Hobby pilots who practise aerobatics in parks and car parks need a small radio-controlled quadcopter that they fly through live video goggles. It must be light, quick and cheap to crash. They carry it in a bag with spare packs, and mend it at the field. It flies in dry weather, but lands in dust and damp grass.

The maker is a small model-aircraft works. It cannot cut carbon laminate, and cannot mould polycarbonate thinner than 1 mm.

The pilot supplies the battery: three cells, 11.1 V, 450 mAh, 40 g, with an XT30 plug. Camera, video transmitter and receiver are bought units. The camera is 14 mm wide with an M2 hole in each side; the transmitter has M2 holes on a 20 mm square. Spare controllers on the 25.5 mm square pattern must fit. So must spare 3 inch propellers with a 1.5 mm bore and two M2 holes 5 mm apart.

| Target | Value |
|---|---|
| Yearly volume | 10,000 |
| Propellers | 3 inch, 33,000 rpm at full throttle |
| Circle swept by the whole craft | 250 mm at most |
| Height, without pack and free battery lead | 35 mm at most |
| Mass without pack | 85 g at most |
| Full-throttle lift, in bursts | at least 4 times take-off weight |
| Flight time | 6 minutes at 35 W average |
| Camera angle, set by hand | level to 35° up |
| Broken arm | replaced with hand tools, without soldering |
| Factory cost | 60 US dollars at most |

**Design reasoning**

**What the flying asks of each rotor**

I aim for 75 g dry. With the 40 g pack that is about 115 g, or 1.13 N. Four times that is 4.5 N, so each rotor must lift 1.1 N. At 33,000 rpm (550 turns a second) and an assumed thrust coefficient of 0.12, a 76.2 mm propeller gives 0.12 × 1.2 × 550² × 0.0762⁴ = 1.5 N. That leaves room for a worse coefficient. I size the frame for 1.5 N at each arm tip.

**An open cross, with no guards**

Ring guards would save propellers. But four nylon rings 80 mm across, 12 high and 1 thick weigh about 14 g, which takes the craft to 88 g. The rotors stay open.

The rotors stand on a true square, 142 mm across the diagonal and 100.4 mm between neighbours. A 130 mm diagonal would make a smaller craft, but the blades would run through the rear frame posts. At 142 mm the blades sweep 142 + 76.2 = 218 mm, inside the 250 mm circle.

The body is a narrow spine between the blade circles: two 1.5 mm plates, held 15 mm apart by four aluminium standoffs. The tightest place is at the tail, where the blade tips pass the antenna mount with 1.7 mm to spare.

**Arms that can be broken and changed**

A one-piece cross would mean stripping all four motors after one break. Four loose arms would each need two screws to stop them turning. I choose two identical pairs, front and rear, with one screw at each arm's root and a keyed edge where the pairs meet. The screws enter press nuts in the bottom plate. Their holes are 2.1 mm, which limits the swing at a motor to about 0.5 mm. Holes of 2.2 mm would double that, and the tail has only 1.7 mm.

Carbon is ruled out. Aluminium arms would be stiffer, but the four arms hold about 6.7 cm³, so they add nearly 9 g and bring the craft to 83 g. They also take longer to cut. The cost aim decides for phenolic laminate, routed flat. It also insulates the motor wiring that runs along the arms. All six frame pieces come from four routed shapes, with no frame mould.

The arm is 5.8 mm wide and 3 mm thick. Full thrust bends its narrow part with 1.5 N × 52.5 mm = 79 N mm; over a section modulus of 8.7 mm³ that is 9 MPa. With a modulus of 7 GPa the arm bends 0.8 mm. That softness stays open: glass-epoxy sheet is stiffer and stronger, and must be weighed and priced before release.

**Motors matched to three cells**

The propeller sits directly on an outrunner motor. A 3,000 rpm per volt winding would only reach 33,300 rpm with no load, so nothing would be left to turn the air. I take 4,300, which runs free at 47,700 rpm. It gives 2.2 mN m an ampere. Full throttle takes 6 A, so 13 mN m, against 11 mN m lasting and 20 mN m peak. Full throttle is therefore for bursts. Hover needs about a fifth of that torque.

Each motor has a turned 7075 base that carries two 1.5 × 4 × 2 bearings, with eleven 0.35 mm laminations bonded round its tube. The bell is an aluminium cap on a turned steel ring with twelve magnets, and the air gap is 0.18 mm. The shaft is 420 stainless steel. An E-clip and washer under the lower bearing carry the thrust. Each bell is balanced to 0.002 g mm, which at 33,000 rpm leaves a shaking force of 0.024 N.

**Thin blades from a mould**

Two hands of three-blade propeller are injection moulded. Polycarbonate would have to be 1 mm thick out to the tips. PA6 lets the blades thin from 1.8 mm at the root to 0.45 mm at the tip. Nylon swells and softens when damp, which uses up some of the tail clearance.

**Fifteen millimetres of electronics**

The camera sets the plate spacing. Its case turns within a radius of 7.2 mm, and the half-height is 7.5 mm. Two upright side plates hold it on one M2 screw each, with nylon washers whose friction keeps the angle. The side plates stand 0.1 mm taller than the standoffs, so the frame screws clamp them.

The controller is two FR4 boards joined by pin headers, on the 25.5 mm square turned by 45°. The lower one drives the motors and the upper one flies the craft. Four moulded silicone dampers carry the pair. The transmitter hangs from the top plate on 4 mm standoffs, 2.8 mm above the upper board.

The antenna leans back to 38° above level in a moulded TPU mount. Upright at the same place it would reach 36.2 mm, over the height limit; leaning, it reaches 31.2 mm.

**Wires**

Three phase wires run from the controller to a light board on each arm, and three more go on to the motor. Two 18 AWG leads run forward from the tail notch to the controller's rear tab, where a 220 µF capacitor lies across them. All four motors at full throttle draw 24 A. The XT30 plug is good for 15 A lasting and 30 A peak, so this too is for bursts. Camera, transmitter and receiver are on plugs.

**Building it and mending it**

Press nuts and arm pairs go on the bottom plate first, then the motors, light boards and board screws. The controller is soldered as a unit and lowered on its dampers. Tape, standoffs and the camera cage follow. The top plate is fitted out on the bench with pad, bands, radios and antenna, so the small antenna plug is mated there and stays mated. The plate is lowered, screwed down and its two radio plugs pushed in. Propellers go on last.

To change an arm pair, the owner removes two arm screws and eight motor screws, unwinds the tape and peels off the light boards. The soldered wiring stays whole.

**Check against the brief**

- Volume, 10,000 a year: suits routed plates and moulded propellers; output to be tested. The 40,000 motors govern it, and their assembly time must be worked out.
- Propellers, 3 inch at 33,000 rpm: size met, 76.2 mm; speed to be tested.
- Swept circle: met, 218 mm of the 250 mm allowed.
- Height: met, 31.2 mm at the antenna tip, under the 35 mm limit.
- Mass: met, 74.5 g against 85 g. That leaves 10.5 g for the chips and sockets, as the boards are drawn bare.
- Lift: estimated at 5.9 N, or 5.2 times take-off weight; to be tested.
- Flight time: 35 W for 0.1 h is 3.5 Wh of the pack's 5.0 Wh; to be tested. Steady full throttle would empty the pack in about 68 seconds.
- Camera angle: met, level to 40° up, where 35° is asked. Its hold in a crash is to be tested.
- Standard fits: met for the hole patterns, the propeller's bore and the plug. The height of a spare controller is to be tested against the 9.4 mm between the bottom plate and the transmitter's screw heads, and a propeller with a hub thinner than 5.4 mm needs shorter screws.
- Arm change without soldering: met by the layout.
- Dust and damp grass: to be tested. The bearings have shields only, and the boards are open. They need a protective lacquer, which isn't in the model yet.
- Cost: not costed, so the 60 dollars aren't shown; the bought units and motor parts must be priced first. Flat sheet, repeated shapes and moulded propellers serve it.

The weak spots are the arms and the tail. At an assumed strength of 100 MPa an arm breaks under 17 N at its tip, about 15 times the craft's weight, so a bad landing on one arm can snap it. A thicker arm or the glass-epoxy sheet has to cure that. With some 7 g at its tip it also rings at about 80 Hz, which the flight control must be tuned around. At the tail I estimate that damp, spin and play leave 0.7 mm of the 1.7 mm. The arm's bend at full thrust leans the propeller inward and takes another 0.3 mm; that must be tested. If the blades touch, the arms must grow by a millimetre, for which the swept circle has room.

design.py (build123d, millimetres) builds the pieces and their assembly, and ends with product, the parts list, where each made piece names the folder of its shop programs. Its other words: bodies: what moves as one, the first standing still; joins: how the copies of a body hold; joints: a tree, each at 0 in the pose drawn; holds_by: the pair that keeps a setting, or hand, or load; cables: drawn only; order: each copy with the way it comes from, and how far; show: about six seconds of the product at work; in_place: wound, tied or threaded where it sits; yearly: how many are made in a year; spec: the ratings, loads, sizes and flows of such a product; drives: what moves each axis; tools: tool points with their payload; balances: it walks, flies, swims or balances; tolerances: datums, sizes and fits that matter, by piece. Part 1 of 2:

FILE: design.py
"""3 inch FPV freestyle quadcopter. The nose points to -y, the craft's left side to +x."""

import math

from build123d import *


# Screws: M2 pan heads with a cross recess, JIS B 1111; those of the propellers have a hexagon socket
M2, M2_PITCH, M2_CLEAR = 2, 0.4, 2.2
HEAD_D, HEAD_H = 3.5, 1.3
LOW_HEAD_H = 0.8  # JCIS 10-70 type 3, under the transmitter, where the controller rises on its dampers
NUT_AF, NUT_H, THIN_NUT_H, LOCK_NUT_H, KEY_AF = 4, 1.6, 1, 2.2, 1.3
FRAME_SCREW, BOARD_SCREW, HANGER_SCREW, PROPELLER_SCREW = 5, 10, 3, 8  # lengths
PRESS_NUT_D, PRESS_NUT_H, PRESS_NUT_SHANK, PRESS_NUT_HOLE = 4.5, 0.8, 3.29, 3.2

# Levels above the floor
ARM_T, PLATE_T, STANDOFF_L = 3, 1.5, 15
PAD_T = HEAD_H + 0.3  # the pack lies clear of the screw heads
ARM_Z = HEAD_H
ARM_TOP = ARM_Z + ARM_T
DECK = ARM_TOP + PLATE_T
ROOF = DECK + STANDOFF_L
ROOF_TOP = ROOF + PLATE_T

# Rotors 1 to 4: rear right, front right, rear left, front left
REACH = 142 / 2
ARM_ANGLES = (135, 225, 45, 315)
HANDS = (-1, 1, 1, -1)  # 1 turns anticlockwise from above
BLADE_ANGLES = (-10, 34, 187, 133)

# Arms; outlines are corners (x, y, radius), here along one arm and to its left
ARM_W, ARM_ROOT_W, ARM_HEAD_W = 5.8, 8, 13.5
ARM_SIDE = [(REACH + 5.6, 0, 1.3), (REACH + 11, 5, 1.4), (REACH + 8.8, ARM_HEAD_W / 2, 2), (REACH - 4, ARM_HEAD_W / 2, 3),
            (REACH - 8, ARM_W / 2, 2), (18.5, ARM_W / 2, 6), (15, ARM_ROOT_W / 2, 6)]
ARM_SCREW_R, ARM_CROTCH_R, ARM_PLAY = 9, 4, 0.4
ARM_SCREW_HOLE = 2.1  # a close fit, so that a knock can't swing a propeller into the body
ARM_KEY = (2.8, 1.4)  # place and height of the key by which the two pairs interlock
MOTOR_PCD, CLIP_RELIEF = 9, 4.5  # M2 motor mount on a 9 mm circle

# Plates: the left half from nose to tail
NOSE_Y, CHIN_Y = -41.3, -37.9
STANDOFF_X, STANDOFF_YS = 9, (-25, 39.3)
NOSE = [(0, CHIN_Y, 0), (4, CHIN_Y, 6), (8, NOSE_Y, 1), (10.2, NOSE_Y, 1.5)]
TAIL = [(11.4, 41.8, 2.2), (7.6, 41.8, 2), (3, 37.6, 3), (0, 37.6, 0)]
TOP_SIDE = [(13.4, -19.5, 6), (8.7, -7.5, 12), (8.3, -2.1, 1), (12.7, -2.1, 2.6), (12.7, 3.3, 2.6), (7.9, 3.3, 1), (7.9, 10, 30)]
BOTTOM_SIDE = [(13.5, -20, 8), (10.2, -12, 3), (22.2, 0, 3.5), (11, 11.2, 3), (11, 30, 0)]
CAMERA_WINDOW = [(0, -34.5, 0), (3.6, -34.5, 2), (5.3, -32, 2), (5.3, -28.5, 1.2), (0, -28.5, 0)]
SLOT_W, SLOT_X = 1.6, 4.4
TOP_SLOTS = [(0, -22.6, 2.6), (SLOT_X, -19, -0.4), (0, 10.8, 34), (SLOT_X, 16.6, 34)]  # x, from y, to y
BOTTOM_SLOT_W, BOTTOM_SLOTS = 2.6, [(0, 22.5, 34), (4.9, 18.5, 35)]
TAB_X, TAB_Y, TAB_L, TAB_SLOT_L = 8.75, -33.8, 6, 7  # the tab's four corners bear in the slot's round ends
CAGE_PINCH, HORN_GAP = 0.1, 0.1  # the camera plates stand higher than the standoffs, so that the frame screws clamp them
CAGE_NOSE_Y, CAGE_HEEL_Y, CAGE_BACK_Y = -45.3, -28.2, -30.5
CAGE_WINDOW = [(-42.6, 1.5, 1.1), (-41.4, 6.3, 1.1), (-36, 3.9, 1)]  # y, z from the plate's middle

# Battery pad and bands
PAD_SIDE = [(0, -26.2, 1), (2.6, -23.4, 3), (6, -21.4, 2.5), (10, -23.6, 2), (13.3, -20.4, 3), (8, -7.5, 12), (7.3, 9, 30), (10.7, 36.8, 1), (0, 36.8, 0)]
PAD_HOLE = 3.8
WAFFLE_PITCH, WAFFLE_W, WAFFLE_DEPTH = 1.5, 1, 0.3
BAND_W, BAND_T, BAND_SPAN, BAND_YS = 4.6, 0.6, 17.4, (-4.5, 5.8)

# Motor 1104, from its mounting face up
BELL_D, BELL_Z, SEAM_Z, SEAT_Z = 14, 3.4, 8.4, 12.1
CAP_CROWN = [(BELL_D / 2, 10.6), (6.2, 11.5), (4.4, SEAT_Z)]
VENT_D, VENT_R, VENTS = 2, 4.7, 4
RING_BORE, SPIGOT_L, CAP_BORE, CAP_FLOOR, SPIGOT_PLAY = 13, 0.8, 11.8, 9.5, 0.03
RING_LEAD_IN = (0.1, 0.25)  # depth and length
FOOT_H, FOOT_R, FOOT_FILLET = 2.4, 1.7, 1.5
TUBE_D, TUBE_TOP, TUBE_STEP, SHOULDER_D = 5, 8.8, 3.4, 5.8
BEARING_BORE, BEARING_D, BEARING_W, BALL_D, BALL_R = 1.5, 4, 2, 0.8, 1.35  # 681XZZ
STATOR_D, STATOR_Z, TEETH, LAMINATIONS, LAMINATION_T = 11, 3.7, 9, 11, 0.35
YOKE_D, TOOTH_W, SHOE_T, SLOT_OPENING, COIL_RISE = 6.2, 1, 0.5, 1, 0.8
STACK_H, STACK_KEY_D, STACK_COAT = LAMINATIONS * LAMINATION_T, 0.7, 0.12
POLES, MAGNET_W, MAGNET_T, MAGNET_H = 12, 2.6, 0.8, 4
MAGNET_TOP, COMB_L, COMB_GAP = SEAM_Z - SPIGOT_L, 1, MAGNET_W + 0.05  # fingers on the cap space the magnets
SHAFT_D, SHAFT_ENDS, COLLAR_D, COLLAR_TOP = 1.5, (-1.7, 16.8), 2, 12
KNURL_D, KNURL_L, FLANGE_D, FLANGE_T = 2.06, 1.3, 2.7, 0.5
CLIP_GROOVE, CLIP_D, CLIP_T, WASHER_T, END_PLAY = 1.2, 3.25, 0.3, 0.4, 0.2  # DIN 6799 1.2
GLUE_GAP, SLIP, HUB_PLAY, LEAD_IN = 0.04, 0.01, 0.03, 0.15
BEARING_SEAT = BEARING_D - 0.01  # a light press
LEAD_Z, LEAD_PITCH, SHRINK_WALL = 1.9, 1.3, 0.15
TAIL_D, JOINT_R, JOINT_SLEEVE_RS = 0.45, 6.4, (5, 8)  # the winding's ends, their joints to the leads and a sleeve on each
LEAD_SLEEVE_RS = (5.5, 7.7)

# Propeller 3016: 3.0 inch across, 1.6 inch pitch, on the T-mount (1.5 shaft, two M2 holes 5 apart)
PROP_D, HUB_D, HUB_H, HUB_BORE, HUB_HOLE, T_MOUNT, BLADES = 76.2, 9.6, 5.5, 1.5, 2.2, 5, 3
HUB_WAIST, HUB_POCKET_D, HUB_ROOF, DRAFT = 2.7, 2.2, 1.3, 0.7
BLADE_EDGE, BLADE_CAMBER = 0.3, 0.04
BLADE_FULLNESS = ((0, 0), (0.08, 0.65), (0.2, 0.95), (0.4, 1), (0.65, 0.88), (0.85, 0.55), (1, 0))  # thickness along the chord
# radius, leading edge, trailing edge, height of the chord's middle, pitch angle, thickness: about 12% of the chord in the outer half, as thin as nylon fills
BLADE = [(3.6, 2.6, -2.6, 2.7, 36, 1.8), (6.5, 3.3, -3.4, 2.7, 33, 1.6), (10, 4, -4.3, 2.8, 28, 1.4), (14, 4.2, -4.6, 3, 24, 1.2),
         (20, 4.1, -4.1, 3.4, 18, 1), (26, 3.8, -3.2, 3.7, 14, 0.8), (32, 3.1, -2.5, 3.7, 11, 0.7), (35.5, 2.5, -2.2, 3.5, 10, 0.65),
         (37.3, 2, -2, 3.4, 10, 0.55), (PROP_D / 2, 1.1, -1.6, 3.35, 10, 0.45)]

# Controller: two boards soldered into one unit, on a 25.5 mm square turned 45 degrees
BOARD_HOLE_R = 25.5 / math.sqrt(2)
DAMPER_D, DAMPER_WAIST, DAMPER_FOOT, DAMPER_HEAD, DAMPER_SQUEEZE = 5, 3, 2.1, 1.8, 0.25
DAMPER_Z = DECK + THIN_NUT_H  # on the nut that fixes each screw to the bottom plate
ESC_T, ESC_FLAT, ESC_DIAGONAL, ESC_EAR = 1, 15, 15.7, 3.2
ESC_TAB_X, ESC_TONGUE = 8.6, (-11, -5, 29)  # the battery's tab; sides and end of the capacitor's tongue
ESC_Z = DAMPER_Z + DAMPER_FOOT
ESC_TOP = ESC_Z + ESC_T
HEADER_H, HEADER_R, HEADER_PITCH, HEADER_PINS, HEADER_HOLE = 2.5, 10.9, 1.27, 3, 0.65  # the bar keeps the facing parts of the two boards apart
FC_T, FC_FLAT, FC_DIAGONAL = 0.8, 12.5, 13.3
FC_Z = ESC_TOP + HEADER_H
FC_TOP = FC_Z + FC_T
MOTOR_PAD_R, MOTOR_PAD_PITCH = 14.5, 2.6
BATTERY_PAD, BATTERY_HOLE = (5.6, 18.5), 2  # beside the rear damper, clear of a 12.35 x 6.5 USB-C plug
CAPACITOR_D, CAPACITOR_L, CAPACITOR_PITCH, CAPACITOR_WIRE, CAPACITOR_HOLE = 6.3, 11, 2.5, 0.5, 0.8
CAPACITOR_AT, CAPACITOR_BEND = (-8, 22), 1.4  # the middle of its two holes, and how far behind them the can begins
CAMERA_PADS, WIRE_HOLE = [(x, -10.6) for x in (3.1, 4.5, 5.9)], 0.5  # 5 V, ground, video
TRANSMITTER_PADS = [(10.8, y) for y in (-5.6, -4.2, -2.8)] + [(9.4, -7.4)]  # battery, ground, video, control
RECEIVER_PADS = [(x, 8.6) for x in (0.7, 2, 3.3, 4.6)]  # 5 V, ground, out, in
USB_R, USB_ASIDE, USB_ANGLE = 9.7, -0.7, 135  # beside the transmitter's ear
USB_PEG, USB_PEG_D, USB_LEG_W = (-2.605, 2.89), 0.65, 0.6  # holes of the USB-C socket GCT USB4105
USB_LEGS = [(-3.105, 4.32, 1.7), (1.075, 4.32, 1.4)]  # outward, sideways, length

# Arm lights and tape, as distances from the centre
LIGHT_FROM, LIGHT_TO, LIGHT_W, LIGHT_T = 23, 53, 5, 0.8
LIGHT_PAD_IN, LIGHT_PAD_PITCH, LED_PLACES = 2.6, 1.5, (39.2, 43.7)
TAPE_T, STICKER_T = 0.2, 0.15
INNER_TAPE_L, INNER_TAPE_FROM = 8, (19.5, 22, 19.5, 22)
OUTER_TAPE_L, OUTER_TAPE_FROM = 16.8, 46.4

# Camera, 14 mm nano size
CAMERA_Y, CAMERA_TILT, CAMERA_RANGE = -35.6, 18, (-40, 40)
CAMERA_Z = (DECK + ROOF) / 2
CAMERA_W, CAMERA_FRONT, CAMERA_BACK = 14, 2.6, 5
LENS_D, LENS_NECK, LENS_L, GLASS_D = 9.6, 7, 8, 6.4

# Video transmitter on a 20 mm square, and receiver
TRANSMITTER_Y, TRANSMITTER_HOLES, TRANSMITTER_T, TRANSMITTER_EAR, HANGER_L = -9.4, 20, 0.8, 2.4, 4
TRANSMITTER_Z = ROOF - HANGER_L - TRANSMITTER_T
COAX_SOCKET = (SLOT_X, 8.2)  # under a slot of the top plate, through which a pin presses the U.FL plug home
RECEIVER_W, RECEIVER_T, RECEIVER_Y, RECEIVER_DROP, BRACKET_WALL = 10, 1, 27, 2.2, 1
RECEIVER_Z = ROOF - RECEIVER_DROP - RECEIVER_T

# Signal plugs and sockets: JST SH, 1 mm pitch
SH_PITCH, SH_NOSE, SH_HEAD, SH_NOSE_T, SH_HEAD_T, SH_SOCKET_L, SH_SOCKET_H = 1, 3, 2, 1.9, 2.6, 4.25, 2.9
CAMERA_WAYS, RADIO_WAYS, SH_GRIP = 3, 4, 0.04

# Tail
TPU_SQUEEZE = 0.3  # of each fit in the two TPU pieces
MOUNT_H, SLEEVE_D, BRIDGE_YS, EAR_AT, EAR_D = 6, 5.5, (42.5, 45.6), (6.4, 43.8), 5  # the sleeves are thin, as the rear blades pass them
ANTENNA_Y, ANTENNA_RISE, ANTENNA_D, ANTENNA_TIP_D = 52.7, 38, 4.2, 2.7
ANTENNA_SHOULDER, ANTENNA_TIP, ANTENNA_TUBE_D = 7, 15.4, 6.4
ANTENNA_BORE, ANTENNA_SUNK, COAX_HOLE, DRILL_POINT = ANTENNA_D - TPU_SQUEEZE, 5.5, 2.4, 0.3

# Battery plug, XT30 male
PLUG_W, PLUG_T, PLUG_L, PLUG_PITCH, PLUG_WALL, PLUG_FLOOR = 10.2, 5.2, 10, 5, 0.55, 3
PLUG_AT, PLUG_LEAN, PLUG_ROLL = (-2, 43.3, 54.5), 45, 0
PLUG_GRIP_Z, PLUG_GRIP_W, PLUG_GRIP_DEPTH = 1.1, 1.2, 0.3
CUP_D, CUP_L, PLUG_SLEEVE_L = 2.3, 3.5, 9

# Wires
BATTERY_LEAD_D, PHASE_D, SIGNAL_D, COAX_D = 2.3, 0.9, 0.6, 1.1

UP = (Align.CENTER, Align.CENTER, Align.MIN)
DOWN = (Align.CENTER, Align.CENTER, Align.MAX)


def turned(x, y, angle):
    c, s = math.cos(math.radians(angle)), math.sin(math.radians(angle))
    return x * c - y * s, x * s + y * c


def both_sides(half):
    """A symmetric outline from its +x half; a corner on the middle line is kept only if it has a radius."""
    return [c for c in half if c[0] or c[2]] + [(-x, y, r) for x, y, r in reversed(half) if x]


def outline(corners):
    """The face inside corners (x, y, radius)."""
    with BuildSketch() as face:
        with BuildLine():
            FilletPolyline(*[c[:2] for c in corners], radius=[c[2] for c in corners], close=True)
        make_face()
    flat = face.sketch.face()
    return flat if flat.normal_at().Z > 0 else -flat


def slots(rows, width):
    """Lengthwise slots (x, from y, to y), on both sides."""
    with BuildSketch() as cut:
        for x, y0, y1 in rows:
            with Locations(*[(side, (y0 + y1) / 2) for side in {x, -x}]):
                SlotOverall(y1 - y0, width, rotation=90)
    return cut.sketch


def octagon(flat, diagonal):
    """The +x half of a board with cut corners."""
    near = diagonal * math.sqrt(2) - flat
    return [(near, -flat, 0.5), (flat, -near, 0.5), (flat, near, 0.5), (near, flat, 0.5)]


STANDOFFS = [(side * STANDOFF_X, y) for y in STANDOFF_YS for side in (1, -1)]
HANGERS = [(i * TRANSMITTER_HOLES / 2, TRANSMITTER_Y + j * TRANSMITTER_HOLES / 2) for j in (-1, 1) for i in (1, -1)]
BOARD_SCREWS = [turned(BOARD_HOLE_R, 0, a) for a in range(0, 360, 90)]
ARM_SCREWS = [turned(ARM_SCREW_R, 0, a) for a in ARM_ANGLES]
MOTOR_SCREWS = [turned(MOTOR_PCD / 2, 0, a) for a in range(45, 360, 90)]
HEADER_HOLES = [turned(HEADER_R, (k - 1) * HEADER_PITCH, a) for a in range(0, 360, 90) for k in range(HEADER_PINS)]
TAB_SLOTS = [(TAB_X, TAB_Y - TAB_SLOT_L / 2, TAB_Y + TAB_SLOT_L / 2)]
CAPACITOR_HOLES = [(CAPACITOR_AT[0] + side * CAPACITOR_PITCH / 2, CAPACITOR_AT[1]) for side in (1, -1)]  # plus, minus


# ---- Frame: carbon laminate

def make_arm_pair():
    """Two arms in one piece. They lie along x and y, as the fibres of the sheet do."""
    side = [(*turned(x, y, 45), r) for x, y, r in ARM_SIDE]
    other = [(*turned(x, -y, 45), r) for x, y, r in ARM_SIDE]
    root, (key_x, key_h), y0 = ARM_ROOT_W / math.sqrt(2), ARM_KEY, ARM_PLAY / 2
    half = [(root + y0, y0, 0), *other[:0:-1], *side, (0, root, ARM_CROTCH_R)]
    keys = [(-key_x, y0 - key_h, 2), (key_x, y0 + key_h, 2)]
    with BuildPart() as arms:
        extrude(outline([(*turned(x, y, -45), r) for x, y, r in both_sides(half) + keys]), ARM_T)
        for angle in (0, 90):
            with Locations(Rot(0, 0, angle)):
                with Locations((ARM_SCREW_R, 0, ARM_T)):
                    Hole(ARM_SCREW_HOLE / 2)
                with Locations(*[(REACH + x, y, ARM_T) for x, y in MOTOR_SCREWS]):
                    Hole(M2_CLEAR / 2)
                with Locations((REACH, 0, ARM_T)):
                    Hole(CLIP_RELIEF / 2)
    return arms.part


def make_bottom_plate():
    with BuildPart() as plate:
        extrude(outline(both_sides(NOSE + BOTTOM_SIDE + TAIL)), PLATE_T)
        extrude(outline(both_sides(CAMERA_WINDOW)), PLATE_T, mode=Mode.SUBTRACT)
        extrude(slots(TAB_SLOTS, SLOT_W), PLATE_T, mode=Mode.SUBTRACT)
        extrude(slots(BOTTOM_SLOTS, BOTTOM_SLOT_W), PLATE_T, mode=Mode.SUBTRACT)
        with Locations(*STANDOFFS, *BOARD_SCREWS):
            Hole(M2_CLEAR / 2)
        with Locations(*ARM_SCREWS):
            Hole(PRESS_NUT_HOLE / 2)
    return plate.part


def make_top_plate():
    with BuildPart() as plate:
        extrude(outline(both_sides(NOSE + TOP_SIDE + TAIL)), PLATE_T)
        extrude(outline(both_sides(CAMERA_WINDOW)), PLATE_T, mode=Mode.SUBTRACT)
        extrude(slots(TAB_SLOTS, SLOT_W), PLATE_T, mode=Mode.SUBTRACT)
        extrude(slots(TOP_SLOTS, SLOT_W), PLATE_T, mode=Mode.SUBTRACT)
        with Locations(*STANDOFFS, *HANGERS):
            Hole(M2_CLEAR / 2)
    return plate.part


def make_camera_plate():
    """Lies flat: its x is the craft's y, its y the height from the middle of the cage. Each tab has a shoulder before and behind it."""
    shoulder, tip = (STANDOFF_L + CAGE_PINCH) / 2, STANDOFF_L / 2 + PLATE_T
    tab_front, tab_back, horn, relief = TAB_Y - TAB_L / 2, TAB_Y + TAB_L / 2, NOSE_Y - HORN_GAP, SLOT_W / 2
    upper = [(CAGE_BACK_Y, 2.5, 4), (CAGE_HEEL_Y, shoulder - 2, 1), (CAGE_HEEL_Y, shoulder, 0), (tab_back, shoulder, 0), (tab_back, tip, 0.3),
             (tab_front, tip, 0.3), (tab_front, shoulder, 0), (horn, shoulder, 0), (horn, tip, 0.3), (horn - 1.5, tip, 1), (CAGE_NOSE_Y, 3.5, 12)]
    with BuildPart() as plate:
        extrude(outline(upper + [(x, -y, r) for x, y, r in reversed(upper)]), PLATE_T)
        for side in (1, -1):
            extrude(outline([(x, side * y, r) for x, y, r in CAGE_WINDOW]), PLATE_T, mode=Mode.SUBTRACT)
            with Locations(*[(x, side * shoulder) for x in (tab_back + relief, tab_front - relief, horn + relief)]):
                Hole(relief)  # corner reliefs
        with Locations((CAMERA_Y, 0)):
            Hole(M2_CLEAR / 2)
    return plate.part


# ---- Rubber and TPU

def pad_outline():
    with BuildSketch() as face:
        add(outline(both_sides(PAD_SIDE)))
        add(slots(TOP_SLOTS, SLOT_W), mode=Mode.SUBTRACT)
        with Locations(*HANGERS[:2]):
            Circle(PAD_HOLE / 2, mode=Mode.SUBTRACT)
    return face.sketch.face()


def make_battery_pad():
    face, step = pad_outline(), WAFFLE_PITCH / math.sqrt(2)
    spots = [(i * step, j * step) for i in range(-12, 13) for j in range(-24, 35) if (i + j) % 2]
    with BuildPart() as pad:
        extrude(face, PAD_T)
        with Locations(*[(x, y, PAD_T) for x, y in spots if face.is_inside((x, y, 0))]):
            Box(WAFFLE_W, WAFFLE_W, 2 * WAFFLE_DEPTH, rotation=(0, 0, 45), mode=Mode.SUBTRACT)
    return pad.part


def make_battery_band():
    """Stretched round top plate and pad; the origin is on the plate's underside."""
    high, side = PLATE_T + PAD_T, BAND_SPAN / 2
    inside = outline(both_sides([(side + 0.1, 0, 0.2), (side + 0.1, high, 1)]))
    with BuildPart() as band:
        with BuildSketch(Plane.XZ):
            add(inside)
            offset(amount=BAND_T)
            add(inside, mode=Mode.SUBTRACT)
        extrude(amount=BAND_W / 2, both=True)
    return band.part


ANTENNA_SEAT = Pos(0, ANTENNA_Y, 0) * Rot(ANTENNA_RISE - 90, 0, 0)  # z along the antenna, from the mount's top face


def antenna_mount_body():
    """The mount without its holes; its flat top is z = 0."""
    (front, rear), (ear_x, ear_y) = BRIDGE_YS, EAR_AT
    with BuildPart() as mount:
        with BuildSketch() as plan:
            with Locations(*STANDOFFS[2:]):
                Circle(SLEEVE_D / 2)
            with Locations((ear_x, ear_y), (-ear_x, ear_y)):
                Circle(EAR_D / 2)
            with Locations((0, (front + rear) / 2)):
                Rectangle(2 * ear_x, rear - front)
            fillet([v for v in plan.vertices() if abs(v.X) < STANDOFF_X + SLEEVE_D / 4 and v.Y > STANDOFF_YS[1] + 1 and abs(v.Y - ear_y) > 0.1], 0.8)
        extrude(amount=-MOUNT_H)
        with BuildPart() as tube:
            with Locations(ANTENNA_SEAT):
                Cylinder(ANTENNA_TUBE_D / 2, 5 * MOUNT_H)
            with Locations((0, front + 1, 0)):
                Box(SLEEVE_D + 2, 4 * MOUNT_H, MOUNT_H, align=(Align.CENTER, Align.MIN, Align.MAX), mode=Mode.INTERSECT)
    return mount.part


def antenna_mount_blank():
    """As moulded, before the antenna's seat is drilled."""
    with BuildPart() as mount:
        add(antenna_mount_body())
        with BuildSketch():
            with Locations(*STANDOFFS[2:]):
                RegularPolygon((NUT_AF - TPU_SQUEEZE) / 2, 6, major_radius=False, rotation=30)
        extrude(amount=-MOUNT_H, mode=Mode.SUBTRACT)
    return mount.part


def make_antenna_mount():
    with BuildPart() as mount:
        add(antenna_mount_blank())
        with Locations(ANTENNA_SEAT * Pos(0, 0, -ANTENNA_SUNK)):
            Cylinder(ANTENNA_BORE / 2, 2 * MOUNT_H, align=UP, mode=Mode.SUBTRACT)
            Cone(0, ANTENNA_BORE / 2, DRILL_POINT * ANTENNA_BORE, align=DOWN, mode=Mode.SUBTRACT)
            Cylinder(COAX_HOLE / 2, 1.5 * MOUNT_H, align=DOWN, mode=Mode.SUBTRACT)
    return mount.part


def make_receiver_bracket():
    """A channel on adhesive tape, located by two ribs in the top plate's slots"""
    edge, rib, lip = (RECEIVER_W - TPU_SQUEEZE) / 2, SLOT_W / 2 - 0.1, RECEIVER_W / 2 - BRACKET_WALL
    low, side = -RECEIVER_DROP - RECEIVER_T, RECEIVER_W / 2 + 1.2 * BRACKET_WALL
    half = [(SLOT_X - rib, 0, 0), (SLOT_X - rib, PLATE_T - 0.2, 0.4), (SLOT_X + rib, PLATE_T - 0.2, 0.4), (SLOT_X + rib, 0, 0), (side, 0, 0.3),
            (side, low - BRACKET_WALL, 0.8), (lip, low - BRACKET_WALL, 0.3), (lip, low, 0), (edge, low, 0), (edge, -RECEIVER_DROP, 0),
            (lip, -RECEIVER_DROP, 0), (lip, -BRACKET_WALL, 0.3)]
    with BuildPart() as bracket:
        extrude(Plane.XZ * outline(both_sides(half)), RECEIVER_W / 2, both=True)
    return bracket.part


def make_board_damper():
    """As moulded: the nut squeezes foot and head."""
    neck, waist, rim = DAMPER_FOOT + ESC_T, DAMPER_WAIST / 2, DAMPER_D / 2
    low, top = -DAMPER_SQUEEZE, neck + DAMPER_HEAD + DAMPER_SQUEEZE
    section = [(M2 / 2, low, 0), (rim, low, 0.6), (rim, DAMPER_FOOT, 0.3), (waist, DAMPER_FOOT, 0), (waist, neck, 0), (rim, neck, 0.3), (rim, top, 0.6), (M2 / 2, top, 0)]
    with BuildPart() as damper:
        revolve(Plane.XZ * outline(section), Axis.Z)
    return damper.part


# ---- Motor

def make_motor_base():
    seat, tube, c = BEARING_SEAT / 2, (TUBE_D - GLUE_GAP) / 2, LEAD_IN
    section = [(seat + c, 0), (BELL_D / 2, 0), (BELL_D / 2, FOOT_H), (SHOULDER_D / 2, FOOT_H), (SHOULDER_D / 2, STATOR_Z), (tube, STATOR_Z),
               (tube, TUBE_TOP - c), (tube - c, TUBE_TOP), (seat + c, TUBE_TOP), (seat, TUBE_TOP - c), (seat, TUBE_TOP - BEARING_W),
               (TUBE_STEP / 2, TUBE_TOP - BEARING_W), (TUBE_STEP / 2, BEARING_W), (seat, BEARING_W), (seat, c)]
    with BuildPart() as base:
        with BuildSketch(Plane.XZ):
            Polygon(*section, align=None)
        revolve(axis=Axis.Z)
        with BuildSketch() as feet:
            for angle in (45, 135):
                SlotCenterToCenter(MOTOR_PCD, 2 * FOOT_R, rotation=angle)
            fillet(feet.vertices().sort_by_distance((0, 0, 0))[:4], FOOT_FILLET)
        extrude(amount=TUBE_TOP, mode=Mode.INTERSECT)
        with Locations(*MOTOR_SCREWS):
            Hole(M2 / 2)
    return base.part


def stator_face(coat):
    """Yoke, teeth and shoes, thicker toward the slots by a coat."""
    shoe = STATOR_D / 2 - SHOE_T
    with BuildSketch() as face:
        Circle(STATOR_D / 2)
        Circle(shoe - coat, mode=Mode.SUBTRACT)
        with PolarLocations(STATOR_D / 2, TEETH, 180 / TEETH):
            Rectangle(4 * SHOE_T, SLOT_OPENING - 2 * coat, mode=Mode.SUBTRACT)
        Circle(YOKE_D / 2 + coat)
        with PolarLocations((shoe + SHOE_T / 2) / 2, TEETH):
            Rectangle(shoe + SHOE_T / 2, TOOTH_W + 2 * coat)
        fillet(face.vertices(), LAMINATION_T / 2)
    return face.sketch


def make_stator_lamination():
    """The notch in the bore rides on the key of the stacking mandrel, and lines the teeth up"""
    with BuildPart() as lamination:
        extrude(stator_face(0), LAMINATION_T)
        Hole(TUBE_D / 2)
        with Locations((TUBE_D / 2, 0)):
            Hole(STACK_KEY_D / 2)
    return lamination.part


def make_stator_coat():
    """Epoxy fused on the slots and both ends of the bonded stack; bore, seat and rim are masked"""
    with BuildPart() as coat:
        extrude(Pos(0, 0, -STACK_COAT) * stator_face(STACK_COAT), STACK_H + 2 * STACK_COAT)
        Cylinder(STATOR_D / 2 - SHOE_T / 2, 3 * STACK_H, mode=Mode.INTERSECT)
        Hole((SHOULDER_D + GLUE_GAP) / 2)
        extrude(stator_face(0), STACK_H, mode=Mode.SUBTRACT)
    return coat.part


def make_stator_winding():
    """Nine coils on the coated teeth, the wires that link them underneath, and three enamelled ends toward -x"""
    inner, outer, link = YOKE_D / 2 + 0.2, STATOR_D / 2 - SHOE_T - 0.35, FOOT_H + 0.5
    with BuildPart(mode=Mode.PRIVATE) as coil:
        for r in (inner, outer):
            with BuildSketch(Plane.YZ.offset(r)):
                RectangleRounded(2 * r * math.tan(math.pi / TEETH) - 0.25, STACK_H + 2 * COIL_RISE, 0.9)
        loft()
        Box(STATOR_D, TOOTH_W + 2 * STACK_COAT, STACK_H + 2 * STACK_COAT, mode=Mode.SUBTRACT)
    with BuildPart() as winding:
        with Locations((0, 0, STATOR_Z + STACK_H / 2)):
            with PolarLocations(0, TEETH):
                add(coil.part)
        with BuildSketch(Plane.XY.offset(link)):
            Circle(outer - 0.15)
            Circle(inner + 0.3, mode=Mode.SUBTRACT)
        extrude(amount=0.25, both=True)
        for k in (-1, 0, 1):
            start = (-inner - 0.65, k * LEAD_PITCH / 2, link)
            with BuildLine() as tail:
                FilletPolyline(start, (*start[:2], link - 0.5), (0.3 - JOINT_SLEEVE_RS[0], k * LEAD_PITCH, LEAD_Z), (-JOINT_R, k * LEAD_PITCH, LEAD_Z), radius=0.3)
            with BuildSketch(Plane(start)):
                Circle(TAIL_D / 2)
            sweep(path=tail.line)
    return winding.part


def make_bell_cap():
    spigot, low, c = (RING_BORE - SPIGOT_PLAY) / 2, MAGNET_TOP - COMB_L, LEAD_IN
    section = [(COLLAR_D / 2 + c, CAP_FLOOR), (CAP_BORE / 2, CAP_FLOOR), (CAP_BORE / 2, low), (spigot - c, low), (spigot, low + c), (spigot, SEAM_Z),
               (BELL_D / 2, SEAM_Z), *CAP_CROWN, (COLLAR_D / 2, SEAT_Z), (COLLAR_D / 2, CAP_FLOOR + c)]
    with BuildPart() as cap:
        with BuildSketch(Plane.XZ):
            Polygon(*section, align=None)
        revolve(axis=Axis.Z)
        with Locations((0, 0, MAGNET_TOP)):
            with PolarLocations(spigot, POLES):
                Box(4 * MAGNET_T, COMB_GAP, COMB_L, align=DOWN, mode=Mode.SUBTRACT)
        with PolarLocations(VENT_R, VENTS, 45):
            Hole(VENT_D / 2)
        with PolarLocations(T_MOUNT / 2, 2):
            Hole(M2 / 2)
    return cap.part


def make_balancing_putty():
    """Each bell is spun, and trimmed to 0.002 g mm by a dab on its light side"""
    corner, size = CAP_BORE / 2, 0.8
    with BuildPart() as putty:
        with BuildSketch(Plane.YZ):
            Polygon((corner, CAP_FLOOR), (corner - size, CAP_FLOOR), (corner, CAP_FLOOR - size), align=None)
        revolve(axis=Axis.Z, revolution_arc=25)
    return putty.part


def make_flux_ring():
    bore, rim, high, c, (deep, long) = RING_BORE / 2, BELL_D / 2, SEAM_Z - BELL_Z, LEAD_IN, RING_LEAD_IN
    section = [(bore + deep, 0), (rim - c, 0), (rim, c), (rim, high - c), (rim - c, high), (bore + deep, high), (bore, high - long), (bore, long)]
    with BuildPart() as ring:
        with BuildSketch(Plane.XZ):
            Polygon(*section, align=None)
        revolve(axis=Axis.Z)
    return ring.part


def make_rotor_magnet():
    back = (RING_BORE - GLUE_GAP) / 2
    with BuildPart() as magnet:
        with BuildSketch():
            Circle(back)
            Circle(back - MAGNET_T, mode=Mode.SUBTRACT)
            Rectangle(RING_BORE, MAGNET_W, align=(Align.MIN, Align.CENTER), mode=Mode.INTERSECT)
        extrude(amount=-MAGNET_H)
    return magnet.part


CLIP_Z = -END_PLAY - WASHER_T - CLIP_T
GROOVE_W = 0.5  # the narrowest grooving tool


def make_motor_shaft():
    """A ground land centres the cap, a straight knurl grips it, and the flange sets its height"""
    (low, high), journal, land, knurl, c = SHAFT_ENDS, (SHAFT_D - SLIP) / 2, COLLAR_D / 2, KNURL_D / 2, LEAD_IN
    pilot, flange, flange_z, knurl_top = (HUB_BORE - HUB_PLAY) / 2, FLANGE_D / 2, CAP_FLOOR - FLANGE_T, CAP_FLOOR + KNURL_L
    section = [(0, low), (journal - c, low), (journal, low + c), (journal, CLIP_Z), (CLIP_GROOVE / 2, CLIP_Z), (CLIP_GROOVE / 2, CLIP_Z + GROOVE_W),
               (journal, CLIP_Z + GROOVE_W), (journal, TUBE_TOP), (knurl, TUBE_TOP), (flange, flange_z), (flange, CAP_FLOOR), (knurl, CAP_FLOOR),
               (knurl, knurl_top), (land, knurl_top), (land, COLLAR_TOP - c), (land - c, COLLAR_TOP), (pilot, COLLAR_TOP), (pilot, high - c), (pilot - c, high), (0, high)]
    with BuildPart() as shaft:
        with BuildSketch(Plane.XZ):
            Polygon(*section, align=None)
        revolve(axis=Axis.Z)
    return shaft.part


def make_bearing_outer_ring():
    with BuildPart() as ring:
        Cylinder(BEARING_D / 2, BEARING_W, align=UP)
        Hole(BEARING_D / 2 - 0.35)
        with Locations((0, 0, BEARING_W / 2)):
            Cylinder(BEARING_D / 2 - 0.1, BEARING_W - 0.3)  # shields
        Hole(BEARING_BORE / 2 + 0.38)
        with Locations((0, 0, BEARING_W / 2)):
            Torus(BALL_R, BALL_D / 2)  # the row of balls
    return ring.part


def make_bearing_inner_ring():
    with BuildPart() as ring:
        Cylinder(BEARING_BORE / 2 + 0.35, BEARING_W, align=UP)
        Hole(BEARING_BORE / 2)
        with Locations((0, 0, BEARING_W / 2)):
            Torus(BALL_R, BALL_D / 2 + 0.01, mode=Mode.SUBTRACT)
    return ring.part


def make_washer(bore, outside, thickness):
    with BuildPart() as washer:
        Cylinder(outside / 2, thickness, align=UP)
        Hole(bore / 2)
    return washer.part


def make_shaft_washer():
    return make_washer(SHAFT_D + 0.05, 2.6, WASHER_T)


def make_shaft_clip():
    with BuildPart() as clip:
        with BuildSketch():
            Circle(CLIP_D / 2)
            Circle(CLIP_GROOVE / 2, mode=Mode.SUBTRACT)
            Polygon((0, -0.5), (0.6, -0.5), (CLIP_D / 2, -1), (CLIP_D / 2, 1), (0.6, 0.5), (0, 0.5), align=None, mode=Mode.SUBTRACT)
        extrude(amount=CLIP_T)
    return clip.part


def make_joint_sleeve():
    """Heat-shrink over one phase's joint, from the winding's enamel to the lead's insulation; the origin is at the joint"""
    first, last = (JOINT_R - r for r in JOINT_SLEEVE_RS)
    tail, lead = TAIL_D / 2, PHASE_D / 2
    inside = [(first, tail), (first - 0.6, tail), (first - 0.9, lead), (last, lead)]
    with BuildPart() as sleeve:
        with BuildSketch():
            Polygon(*inside, *[(x, r + SHRINK_WALL) for x, r in reversed(inside)], align=None)
        revolve(axis=Axis.X)
    return sleeve.part


def make_lead_sleeve():
    """Heat-shrink that binds the three sleeved leads where they leave the motor."""
    thick = PHASE_D + 2 * SHRINK_WALL + GLUE_GAP
    with BuildPart() as sleeve:
        with BuildSketch(Plane.YZ.offset(-LEAD_SLEEVE_RS[0])):
            SlotCenterToCenter(2 * LEAD_PITCH, thick + 2 * SHRINK_WALL)
            SlotCenterToCenter(2 * LEAD_PITCH, thick, mode=Mode.SUBTRACT)
        extrude(amount=LEAD_SLEEVE_RS[0] - LEAD_SLEEVE_RS[1])
    return sleeve.part


# ---- Propellers

def camber_point(row, along, hand):
    """The point on a blade section's mean line, from 0 at its leading edge to 1 at its trailing edge."""
    radius, lead, trail, height, pitch, _ = row
    chord = lead - trail
    rise = (0.5 - along) * chord * math.tan(math.radians(pitch)) + 4 * BLADE_CAMBER * chord * along * (1 - along)
    return Vector(radius, hand * (lead - along * chord), height + rise)


def blade_section(row, hand):
    def skin(side):
        return [camber_point(row, u, hand) + Vector(0, 0, side * (BLADE_EDGE + (row[5] - BLADE_EDGE) * f) / 2) for u, f in BLADE_FULLNESS]

    upper, lower = skin(1), skin(-1)
    return Face(Wire([Edge.make_spline(upper), Edge.make_line(upper[-1], lower[-1]), Edge.make_spline(lower[::-1]), Edge.make_line(lower[0], upper[0])]))


def make_propeller(hand):
    with BuildPart(mode=Mode.PRIVATE) as blade:
        loft([blade_section(row, hand) for row in BLADE])
    lean, bore, rim = math.tan(math.radians(DRAFT)), HUB_BORE / 2, HUB_D / 2
    top = rim - lean * (HUB_H - HUB_WAIST)
    with BuildPart() as propeller:
        with BuildSketch(Plane.XZ):
            Polygon((bore + 0.3, 0), (rim - lean * HUB_WAIST, 0), (rim, HUB_WAIST), (top, HUB_H - 0.2), (top - 0.2, HUB_H), (bore, HUB_H), (bore, 0.3), align=None)
        revolve(axis=Axis.Z)
        with PolarLocations(0, BLADES):
            add(blade.part)
        with PolarLocations(T_MOUNT / 2, 2):
            Cone(HUB_HOLE / 2 + lean * HUB_H, HUB_HOLE / 2, HUB_H, align=UP, mode=Mode.SUBTRACT)
        with PolarLocations((rim + bore) / 2, 2, 90):
            Cone(HUB_POCKET_D / 2, HUB_POCKET_D / 2 - lean * HUB_H, HUB_H - HUB_ROOF, align=UP, mode=Mode.SUBTRACT)  # coring
    return propeller.part


def make_propeller_ccw():
    return make_propeller(1)


def make_propeller_cw():
    return make_propeller(-1)


# ---- Circuit boards, bare

def make_speed_controller_board():
    """The rear ear widens to a tab for the battery leads, with a tongue that carries the capacitor."""
    near, tip, (outer, inner, end) = ESC_DIAGONAL * math.sqrt(2) - ESC_FLAT, BOARD_HOLE_R + ESC_EAR, ESC_TONGUE
    nose, waist = ESC_EAR - 0.05, ESC_FLAT + near - ESC_TAB_X
    half = [(ESC_EAR, -tip, nose), (ESC_EAR, -ESC_FLAT, 1), (near, -ESC_FLAT, 0.5), (ESC_FLAT, -near, 0.5),
            (ESC_FLAT, -ESC_EAR, 1), (tip, -ESC_EAR, nose), (tip, ESC_EAR, nose), (ESC_FLAT, ESC_EAR, 1), (ESC_FLAT, near, 0.5), (ESC_TAB_X, waist, 1)]
    rear = [(ESC_TAB_X, tip, 2), (inner, tip, 1), (inner, end, 1.5), (outer, end, 1.5), (outer, waist - outer - ESC_TAB_X, 2)]
    with BuildPart() as board:
        extrude(outline(half + rear + [(-x, y, r) for x, y, r in reversed(half)]), ESC_T)
        with Locations(*BOARD_SCREWS):
            Hole(DAMPER_WAIST / 2)
        with Locations(*HEADER_HOLES):
            Hole(HEADER_HOLE / 2)
        with Locations(BATTERY_PAD, (-BATTERY_PAD[0], BATTERY_PAD[1])):
            Hole(BATTERY_HOLE / 2)
        with Locations(*CAPACITOR_HOLES):
            Hole(CAPACITOR_HOLE / 2)
    return board.part


def make_flight_controller_board():
    with BuildPart() as board:
        extrude(outline(both_sides(octagon(FC_FLAT, FC_DIAGONAL))), FC_T)
        with Locations(*HEADER_HOLES):
            Hole(HEADER_HOLE / 2)
        with Locations(*CAMERA_PADS):
            Hole(WIRE_HOLE / 2)
        with BuildSketch(Plane(Rot(0, 0, USB_ANGLE) * Pos(USB_R, USB_ASIDE, 0))):
            for side in (1, -1):
                with Locations((USB_PEG[0], side * USB_PEG[1])):
                    Circle(USB_PEG_D / 2)
                for x, y, length in USB_LEGS:
                    with Locations((x, side * y)):
                        SlotOverall(length, USB_LEG_W)
        extrude(amount=FC_T, mode=Mode.SUBTRACT)
    return board.part


def make_arm_light_board():
    with BuildPart() as board:
        with BuildSketch():
            RectangleRounded(LIGHT_TO - LIGHT_FROM, LIGHT_W, 0.5)
        extrude(amount=LIGHT_T)
    return board.part


# ---- Bought parts

def screw_blank(length, head=HEAD_H):
    with BuildPart() as screw:
        Cylinder(HEAD_D / 2, head, align=UP)
        fillet(screw.edges().sort_by(Axis.Z)[-1], head - 0.5)
        Cylinder(M2 / 2, length, align=DOWN)
        chamfer(screw.edges().sort_by(Axis.Z)[0], 0.25)
    return screw.part


def make_screw(length, head=HEAD_H):
    with BuildPart() as screw:
        add(screw_blank(length, head))
        for plane in (Plane.XZ, Plane.YZ):
            with BuildSketch(plane):
                Polygon((-1.1, head), (-0.35, head - 1), (0.35, head - 1), (1.1, head), align=None)
            extrude(amount=0.25, both=True, mode=Mode.SUBTRACT)
    return screw.part


def make_propeller_screw():
    with BuildPart() as screw:
        add(screw_blank(PROPELLER_SCREW))
        with BuildSketch(Plane.XY.offset(HEAD_H)):
            RegularPolygon(KEY_AF / 2, 6, major_radius=False)
        extrude(amount=-1, mode=Mode.SUBTRACT)
    return screw.part


def make_hexagon(length):
    """M2 nut or standoff, tapped right through."""
    with BuildPart() as hexagon:
        Cylinder(0.59 * NUT_AF, length, align=UP)
        chamfer(hexagon.edges().filter_by(GeomType.CIRCLE), 0.08 * NUT_AF)
        with BuildSketch():
            RegularPolygon(NUT_AF / 2, 6, major_radius=False, rotation=30)
        extrude(amount=length, mode=Mode.INTERSECT)
        Hole(M2 / 2)
    return hexagon.part


def make_lock_nut():
    with BuildPart() as nut:
        add(make_hexagon(NUT_H))
        with Locations((0, 0, NUT_H)):
            Cylinder(NUT_AF / 2 - 0.1, LOCK_NUT_H - NUT_H, align=UP)
        fillet(nut.edges().sort_by(Axis.Z)[-1], 0.3)
        Hole(M2 / 2)
    return nut.part


def make_press_nut():
    with BuildPart() as nut:
        Cylinder(PRESS_NUT_D / 2, PRESS_NUT_H, align=UP)
        Cylinder(PRESS_NUT_SHANK / 2, PLATE_T - 0.1, align=DOWN)  # a knurl, whose teeth cut their way into the plate
        chamfer(nut.edges().sort_by(Axis.Z)[0], 0.2)
        Hole(M2 / 2)
    return nut.part


def make_pin_header():
    with BuildPart() as header:
        Box(2.1, HEADER_PINS * HEADER_PITCH, HEADER_H, align=UP)
        with Locations((0, 0, -ESC_T - 0.3)):
            with GridLocations(0, HEADER_PITCH, 1, HEADER_PINS):
                Box(0.4, 0.4, ESC_T + HEADER_H + FC_T + 0.6, align=UP)
    return header.part


def make_supply_capacitor():
    """Lies along +y on the speed controller's tongue, its legs bent down through the board; the origin is between them, on the board"""
    middle = CAPACITOR_D / 2
    with BuildPart() as capacitor:
        with BuildSketch(Plane.XZ.offset(-CAPACITOR_BEND)):
            with Locations((0, middle)):
                Circle(middle)
        extrude(amount=-CAPACITOR_L)
        fillet(capacitor.edges().filter_by(GeomType.CIRCLE), 0.5)
        for x in (-CAPACITOR_PITCH / 2, CAPACITOR_PITCH / 2):
            tip = (x, 0, -ESC_T - 0.5)
            with BuildLine() as leg:
                FilletPolyline(tip, (x, 0, middle), (x, CAPACITOR_BEND + 0.5, middle), radius=0.8)
            with BuildSketch(Plane(tip)):
                Circle(CAPACITOR_WIRE / 2)
            sweep(path=leg.line)
    return capacitor.part


def plug_nose(ways, grip=0):
    """The section of a signal plug's nose and of its socket; two cut corners key it, and its sides grip."""
    x, y = ((ways + 1) * SH_PITCH + grip) / 2, SH_NOSE_T / 2
    return outline(both_sides([(x - 0.5, -y, 0), (x, 0.5 - y, 0), (x, y, 0)]))


def make_signal_plug(ways):
    """The origin is at the socket's mouth; the wires leave along z."""
    with BuildPart() as plug:
        extrude(plug_nose(ways, SH_GRIP), -SH_NOSE)
        Box((ways + 1.6) * SH_PITCH, SH_HEAD_T, SH_HEAD, align=UP)
    return plug.part


def signal_socket(ways):
    with BuildPart() as socket:
        Box((ways + 2) * SH_PITCH, SH_SOCKET_H, SH_SOCKET_L, align=DOWN)
        extrude(plug_nose(ways), -SH_NOSE, mode=Mode.SUBTRACT)
    return socket.part


# The sockets' mouths in their units: the camera's looks to the rear, the transmitter's to the right side, the receiver's forward
CAMERA_SOCKET = Pos(0, CAMERA_BACK, 0) * Rot(-90, 0, 0)
TRANSMITTER_SOCKET = Pos(SH_HEAD - (TRANSMITTER_HOLES + 1) / 2, 0, TRANSMITTER_T + SH_SOCKET_H / 2) * Rot(0, 0, -90) * Rot(90, 0, 0)
RECEIVER_SOCKET = Pos(0, -RECEIVER_W / 2, -SH_SOCKET_H / 2) * Rot(90, 0, 0)


def make_light_sticker():
    with BuildPart() as sticker:
        Box(LIGHT_TO - LIGHT_FROM, LIGHT_W, STICKER_T, align=UP)
    return sticker.part


def tape_section(x, high, grow):
    """Round the arm, over the light board and the three wires; z = 0 is the arm's top."""
    side, r = ARM_W / 2 + grow, grow
    half = [(side, -ARM_T - grow, r), (side, 0.1, 0), (LIGHT_W / 2 + 0.15 + grow, 1.5 + STICKER_T, 0), (2.1 + grow, high + grow, 0.4 + r)]
    return Plane.YZ.offset(x) * outline(both_sides(half))


def make_tape(length, high_in, high_out):
    with BuildPart() as tape:
        loft([tape_section(0, high_in, TAPE_T), tape_section(length, high_out, TAPE_T)], ruled=True)
        loft([tape_section(0, high_in, 0), tape_section(length, high_out, 0)], ruled=True, mode=Mode.SUBTRACT)
    return tape.part


def make_camera_case():
    """The origin is on the tilt axis; it looks along -y."""
    with BuildPart() as case:
        Cylinder(STANDOFF_L / 2 - 0.3, CAMERA_W, rotation=(0, 90, 0))
        chamfer(case.edges().filter_by(GeomType.CIRCLE), 0.5)
        with Locations((0, (CAMERA_BACK - CAMERA_FRONT) / 2, 0)):
            Box(CAMERA_W, CAMERA_FRONT + CAMERA_BACK, CAMERA_W, mode=Mode.INTERSECT)
        extrude(CAMERA_SOCKET * plug_nose(CAMERA_WAYS), -SH_NOSE, mode=Mode.SUBTRACT)
        with Locations(Plane.YZ.offset(CAMERA_W / 2), Plane.ZY.offset(CAMERA_W / 2)):
            Hole(M2 / 2, 3.2)
    return case.part


def make_camera_lens():
    neck, rim, glass = LENS_NECK / 2, LENS_D / 2, GLASS_D / 2
    section = [(0, CAMERA_FRONT), (neck, CAMERA_FRONT), (neck, LENS_L - 1.7), (rim, LENS_L - 0.5), (rim, LENS_L), (rim - 0.7, LENS_L),
               (rim - 0.9, LENS_L - 0.4), (glass, LENS_L - 0.4), (glass, LENS_L - 0.9), (0, LENS_L - 0.9)]
    with BuildPart() as barrel:
        with BuildSketch():
            Polygon(*[(r, -y) for r, y in section], align=None)
        revolve(axis=Axis.Y)
    return barrel.part


def make_camera_glass():
    back, glass = 0.9 - LENS_L, GLASS_D / 2
    with BuildPart() as lens:
        with BuildSketch():
            with BuildLine():
                Polyline((0, back - 1), (0, back), (glass, back), (glass, back - 0.4))
                TangentArc((0, back - 1), (glass, back - 0.4), tangent=(1, 0))
            make_face()
        revolve(axis=Axis.Y)
    return lens.part

def make_video_transmitter():
    with BuildPart() as unit:
        with BuildSketch() as board:
            Rectangle(TRANSMITTER_HOLES + 1, TRANSMITTER_HOLES)
            with GridLocations(TRANSMITTER_HOLES, TRANSMITTER_HOLES, 2, 2):
                Circle(TRANSMITTER_EAR)
                Circle(M2_CLEAR / 2, mode=Mode.SUBTRACT)
        extrude(amount=TRANSMITTER_T)
        add(TRANSMITTER_SOCKET * signal_socket(RADIO_WAYS))
        with Locations((0, 0, TRANSMITTER_T)):
            with Locations((1.2, -1.5)):
                Box(10, 13, 2.6, align=UP)  # shield can
            with Locations((8.2, 4.4)):
                Box(3, 3.8, 1.2, align=UP)  # channel button
                Cylinder(0.8, 1.8, align=UP)
            with Locations((8.2, -2.5)):
                with GridLocations(1.9, 1.5, 2, 5):
                    Box(1.2, 0.7, 0.6, align=UP)  # lights and resistors
            with Locations(COAX_SOCKET):
                Cylinder(1.3, 2.2, align=UP)  # U.FL socket with the antenna's plug
    return unit.part


def make_receiver():
    with BuildPart() as unit:
        Box(RECEIVER_W, RECEIVER_W, RECEIVER_T, align=UP)
        with Locations((0, 0, RECEIVER_T)):
            Box(5, 5, 0.9, align=UP)
        with Locations((2.2, 2.4)):
            Box(2.4, 2.4, 3, align=DOWN)  # ceramic antenna
        add(RECEIVER_SOCKET * signal_socket(RADIO_WAYS))
    return unit.part


def make_antenna():
    sleeve, tip = ANTENNA_D / 2, ANTENNA_TIP_D / 2
    section = [(0, -ANTENNA_SUNK, 0), (sleeve, -ANTENNA_SUNK, 0.4), (sleeve, ANTENNA_SHOULDER, 1.5), (tip, ANTENNA_SHOULDER + 1.8, 2), (tip, ANTENNA_TIP, 0.3), (0, ANTENNA_TIP, 0)]
    with BuildPart() as antenna:
        revolve(Plane.XZ * outline(section), Axis.Z)
    return antenna.part


def plug_section(inset):
    """Square at one end and bevelled at the other, so that it mates one way only."""
    x, y, bevel = PLUG_W / 2 - inset, PLUG_T / 2 - inset, 1.5 - inset / 2
    return outline([(-x, -y, 0.3), (x - bevel, -y, 0.8), (x, bevel - y, 0.8), (x, y - bevel, 0.8), (x - bevel, y, 0.8), (-x, y, 0.3)])


def make_battery_plug():
    with BuildPart() as plug:
        extrude(plug_section(0), PLUG_L)
        extrude(Pos(0, 0, PLUG_GRIP_Z) * (plug_section(-1) - plug_section(PLUG_GRIP_DEPTH)), PLUG_GRIP_W, mode=Mode.SUBTRACT)
        extrude(Pos(0, 0, PLUG_FLOOR) * plug_section(PLUG_WALL), PLUG_L, mode=Mode.SUBTRACT)
        with GridLocations(PLUG_PITCH, 0, 2, 1):
            Hole(1)
    return plug.part


def make_plug_pin():
    with BuildPart() as pin:
        Cylinder(1, PLUG_L - 1.5, align=UP)
        fillet(pin.edges().sort_by(Axis.Z)[-1], 0.6)
        with Locations((0, 0, PLUG_L)):
            Box(3, 0.25, 5, align=DOWN, mode=Mode.SUBTRACT)
        Cylinder(CUP_D / 2, CUP_L, align=DOWN)
    return pin.part


def make_plug_sleeve():
    with BuildPart() as sleeve:
        Cylinder(CUP_D / 2 + 0.5, PLUG_SLEEVE_L, align=DOWN)
        Hole(CUP_D / 2)
        with Locations((0, 0, -CUP_L)):
            Cylinder(BATTERY_LEAD_D / 2 + 0.15, PLUG_SLEEVE_L, align=DOWN, mode=Mode.SUBTRACT)
    return sleeve.part


# ---- Places

ARMS = [Pos(0, 0, ARM_TOP) * Rot(0, 0, a) for a in ARM_ANGLES]  # x along the arm, z = 0 on its top
MOTORS = [arm * Pos(REACH, 0, 0) for arm in ARMS]
BELLS = [motor * Rot(0, 0, spin - a) for motor, spin, a in zip(MOTORS, BLADE_ANGLES, ARM_ANGLES)]
CAMERA = Pos(0, CAMERA_Y, CAMERA_Z) * Rot(-CAMERA_TILT, 0, 0)
TRANSMITTER, RECEIVER = Pos(0, TRANSMITTER_Y, TRANSMITTER_Z), Pos(0, RECEIVER_Y, RECEIVER_Z)
ANTENNA = Pos(0, 0, ROOF) * ANTENNA_SEAT
PLUG = Pos(*PLUG_AT) * Rot(PLUG_LEAN, 0, 0) * Rot(0, 0, PLUG_ROLL)
PLUG_PINS = [PLUG * Pos(side * PLUG_PITCH / 2, 0, 0) for side in (-1, 1)]  # plus, minus
FROM_BELOW = Rot(180, 0, 0)
BEARING_ZS = (0, TUBE_TOP - BEARING_W)

if __name__ == "__main__":
    arm_pair, camera_plate, band, damper = make_arm_pair(), make_camera_plate(), make_battery_band(), make_board_damper()
    base, lamination, winding, cap, ring = make_motor_base(), make_stator_lamination(), make_stator_winding(), make_bell_cap(), make_flux_ring()
    magnet, shaft, outer_ring, inner_ring = make_rotor_magnet(), make_motor_shaft(), make_bearing_outer_ring(), make_bearing_inner_ring()
    shaft_washer, clip, lead_sleeve, joint_sleeve = make_shaft_washer(), make_shaft_clip(), make_lead_sleeve(), make_joint_sleeve()
    stator_coat, putty = make_stator_coat(), make_balancing_putty()
    propeller_ccw, propeller_cw, light_board, header = make_propeller_ccw(), make_propeller_cw(), make_arm_light_board(), make_pin_header()
    sticker, inner_tape, outer_tape = make_light_sticker(), make_tape(INNER_TAPE_L, 4.6, 2.2), make_tape(OUTER_TAPE_L, 2.2, 2.8)
    screw, board_screw, hanger_screw = (make_screw(n) for n in (FRAME_SCREW, BOARD_SCREW, HANGER_SCREW))
    transmitter_screw = make_screw(HANGER_SCREW, LOW_HEAD_H)
    standoff, hanger, thin_nut = (make_hexagon(n) for n in (STANDOFF_L, HANGER_L, THIN_NUT_H))
    lock_nut, press_nut, radio_plug = make_lock_nut(), make_press_nut(), make_signal_plug(RADIO_WAYS)
    camera_washer = make_washer(M2_CLEAR, 5, TAB_X - PLATE_T / 2 - CAMERA_W / 2)
    plug_pin, plug_sleeve, propeller_screw = make_plug_pin(), make_plug_sleeve(), make_propeller_screw()
    assembly = Compound(children=[
        Pos(0, 0, ARM_TOP) * make_bottom_plate(),  # Bottom plate-1
        *[Pos(0, 0, ARM_Z) * Rot(0, 0, a) * arm_pair for a in (45, 225)],  # Arm pair
        *[Pos(x, y, DECK) * press_nut for x, y in ARM_SCREWS],  # Press nut
        *[Pos(x, y, ARM_Z) * FROM_BELOW * screw for x, y in ARM_SCREWS],  # Arm screw
        *[Pos(x, y, DECK) * standoff for x, y in STANDOFFS],  # Frame standoff
        *[Pos(x, y, ARM_TOP) * FROM_BELOW * screw for x, y in STANDOFFS],  # Frame screw
        *[Pos(x, y, ROOF_TOP) * screw for x, y in STANDOFFS],  # Frame screw
        Pos(0, 0, ROOF) * make_top_plate(),  # Top plate-1
        Pos(0, 0, ROOF_TOP) * make_battery_pad(),  # Battery pad-1
        *[Pos(0, y, ROOF) * band for y in BAND_YS],  # Battery band
        *[Plane.YZ.offset(side * TAB_X - PLATE_T / 2).location * Pos(0, CAMERA_Z, 0) * camera_plate for side in (1, -1)],  # Camera plate
        CAMERA * make_camera_case(),  # Camera case-1
        CAMERA * make_camera_lens(),  # Camera lens-1
        CAMERA * make_camera_glass(),  # Camera glass-1
        CAMERA * CAMERA_SOCKET * make_signal_plug(CAMERA_WAYS),  # Camera plug-1
        *[CAMERA * Rot(0, a, 0) * Pos(0, 0, CAMERA_W / 2) * camera_washer for a in (90, -90)],  # Camera washer
        *[CAMERA * Rot(0, a, 0) * Pos(0, 0, TAB_X + PLATE_T / 2) * screw for a in (90, -90)],  # Camera screw
        *[motor * base for motor in MOTORS],  # Motor base
        *[motor * Pos(x, y, -ARM_T) * FROM_BELOW * screw for motor in MOTORS for x, y in MOTOR_SCREWS],  # Motor screw
        *[motor * Pos(0, 0, STATOR_Z + k * LAMINATION_T) * lamination for motor in MOTORS for k in range(LAMINATIONS)],  # Stator lamination
        *[motor * Pos(0, 0, STATOR_Z) * stator_coat for motor in MOTORS],  # Stator coat
        *[motor * winding for motor in MOTORS],  # Stator winding
        *[motor * Pos(-JOINT_R, k * LEAD_PITCH, LEAD_Z) * joint_sleeve for motor in MOTORS for k in (-1, 0, 1)],  # Joint sleeve
        *[motor * Pos(0, 0, LEAD_Z) * lead_sleeve for motor in MOTORS],  # Lead sleeve
        *[motor * Pos(0, 0, z) * outer_ring for motor in MOTORS for z in BEARING_ZS],  # Bearing outer ring
        *[bell * Pos(0, 0, z) * inner_ring for bell in BELLS for z in BEARING_ZS],  # Bearing inner ring
        *[bell * shaft for bell in BELLS],  # Motor shaft
        *[bell * cap for bell in BELLS],  # Bell cap
        *[bell * Pos(0, 0, BELL_Z) * ring for bell in BELLS],  # Flux ring
        *[bell * Pos(0, 0, MAGNET_TOP) * Rot(0, 0, k * 360 / POLES) * magnet for bell in BELLS for k in range(POLES)],  # Rotor magnet
        *[bell * putty for bell in BELLS],  # Balancing putty
        *[bell * Pos(0, 0, CLIP_Z + CLIP_T) * shaft_washer for bell in BELLS],  # Shaft washer
        *[bell * Pos(0, 0, CLIP_Z) * clip for bell in BELLS],  # Shaft clip
        *[bell * Pos(0, 0, SEAT_Z) * propeller_cw for bell, hand in zip(BELLS, HANDS) if hand < 0],  # Propeller CW
        *[bell * Pos(0, 0, SEAT_Z) * propeller_ccw for bell, hand in zip(BELLS, HANDS) if hand > 0],  # Propeller CCW
        *[bell * Pos(side * T_MOUNT / 2, 0, SEAT_Z + HUB_H) * propeller_screw for bell in BELLS for side in (1, -1)],  # Propeller screw
        *[arm * Pos((LIGHT_FROM + LIGHT_TO) / 2, 0, 0) * sticker for arm in ARMS],  # Light sticker
        *[arm * Pos((LIGHT_FROM + LIGHT_TO) / 2, 0, STICKER_T) * light_board for arm in ARMS],  # Arm light board
        *[arm * Pos(start, 0, 0) * inner_tape for arm, start in zip(ARMS, INNER_TAPE_FROM)],  # Inner tape
        *[arm * Pos(OUTER_TAPE_FROM, 0, 0) * outer_tape for arm in ARMS],  # Outer tape
        *[Pos(x, y, ARM_TOP) * FROM_BELOW * board_screw for x, y in BOARD_SCREWS],  # Board screw
        *[Pos(x, y, DECK) * thin_nut for x, y in BOARD_SCREWS],  # Deck nut
        *[Pos(x, y, DAMPER_Z) * damper for x, y in BOARD_SCREWS],  # Board damper
        *[Pos(x, y, ESC_TOP + DAMPER_HEAD) * lock_nut for x, y in BOARD_SCREWS],  # Board nut
        Pos(0, 0, ESC_Z) * make_speed_controller_board(),  # Speed controller board-1
        *[Rot(0, 0, a) * Pos(HEADER_R, 0, ESC_TOP) * header for a in range(0, 360, 90)],  # Pin header
        Pos(0, 0, FC_Z) * make_flight_controller_board(),  # Flight controller board-1
        Pos(*CAPACITOR_AT, ESC_TOP) * make_supply_capacitor(),  # Supply capacitor-1
        *[Pos(x, y, ROOF - HANGER_L) * hanger for x, y in HANGERS],  # Transmitter standoff
        *[Pos(x, y, ROOF_TOP) * hanger_screw for x, y in HANGERS],  # Hanger screw
        *[Pos(x, y, TRANSMITTER_Z) * FROM_BELOW * transmitter_screw for x, y in HANGERS],  # Transmitter screw
        TRANSMITTER * make_video_transmitter(),  # Video transmitter-1
        Pos(0, RECEIVER_Y, ROOF) * make_receiver_bracket(),  # Receiver bracket-1
        RECEIVER * make_receiver(),  # Receiver-1
        *[mouth * radio_plug for mouth in (TRANSMITTER * TRANSMITTER_SOCKET, RECEIVER * RECEIVER_SOCKET)],  # Radio plug
        Pos(0, 0, ROOF) * make_antenna_mount(),  # Antenna mount-1
        ANTENNA * make_antenna(),  # Video antenna-1
        PLUG * make_battery_plug(),  # Battery plug-1
        *[pin * plug_pin for pin in PLUG_PINS],  # Plug pin
        *[pin * plug_sleeve for pin in PLUG_PINS],  # Plug sleeve
    ])


# ---- Wiring

def point(place, x=0, y=0, z=0):
    return [round(v, 2) for v in (place * Pos(x, y, z)).position]


def wire(d, colour, *points):
    return {"d": d, "finish": f"{colour} plastic", "through": [["frame", list(p)] if len(p) == 3 else list(p) for p in points]}
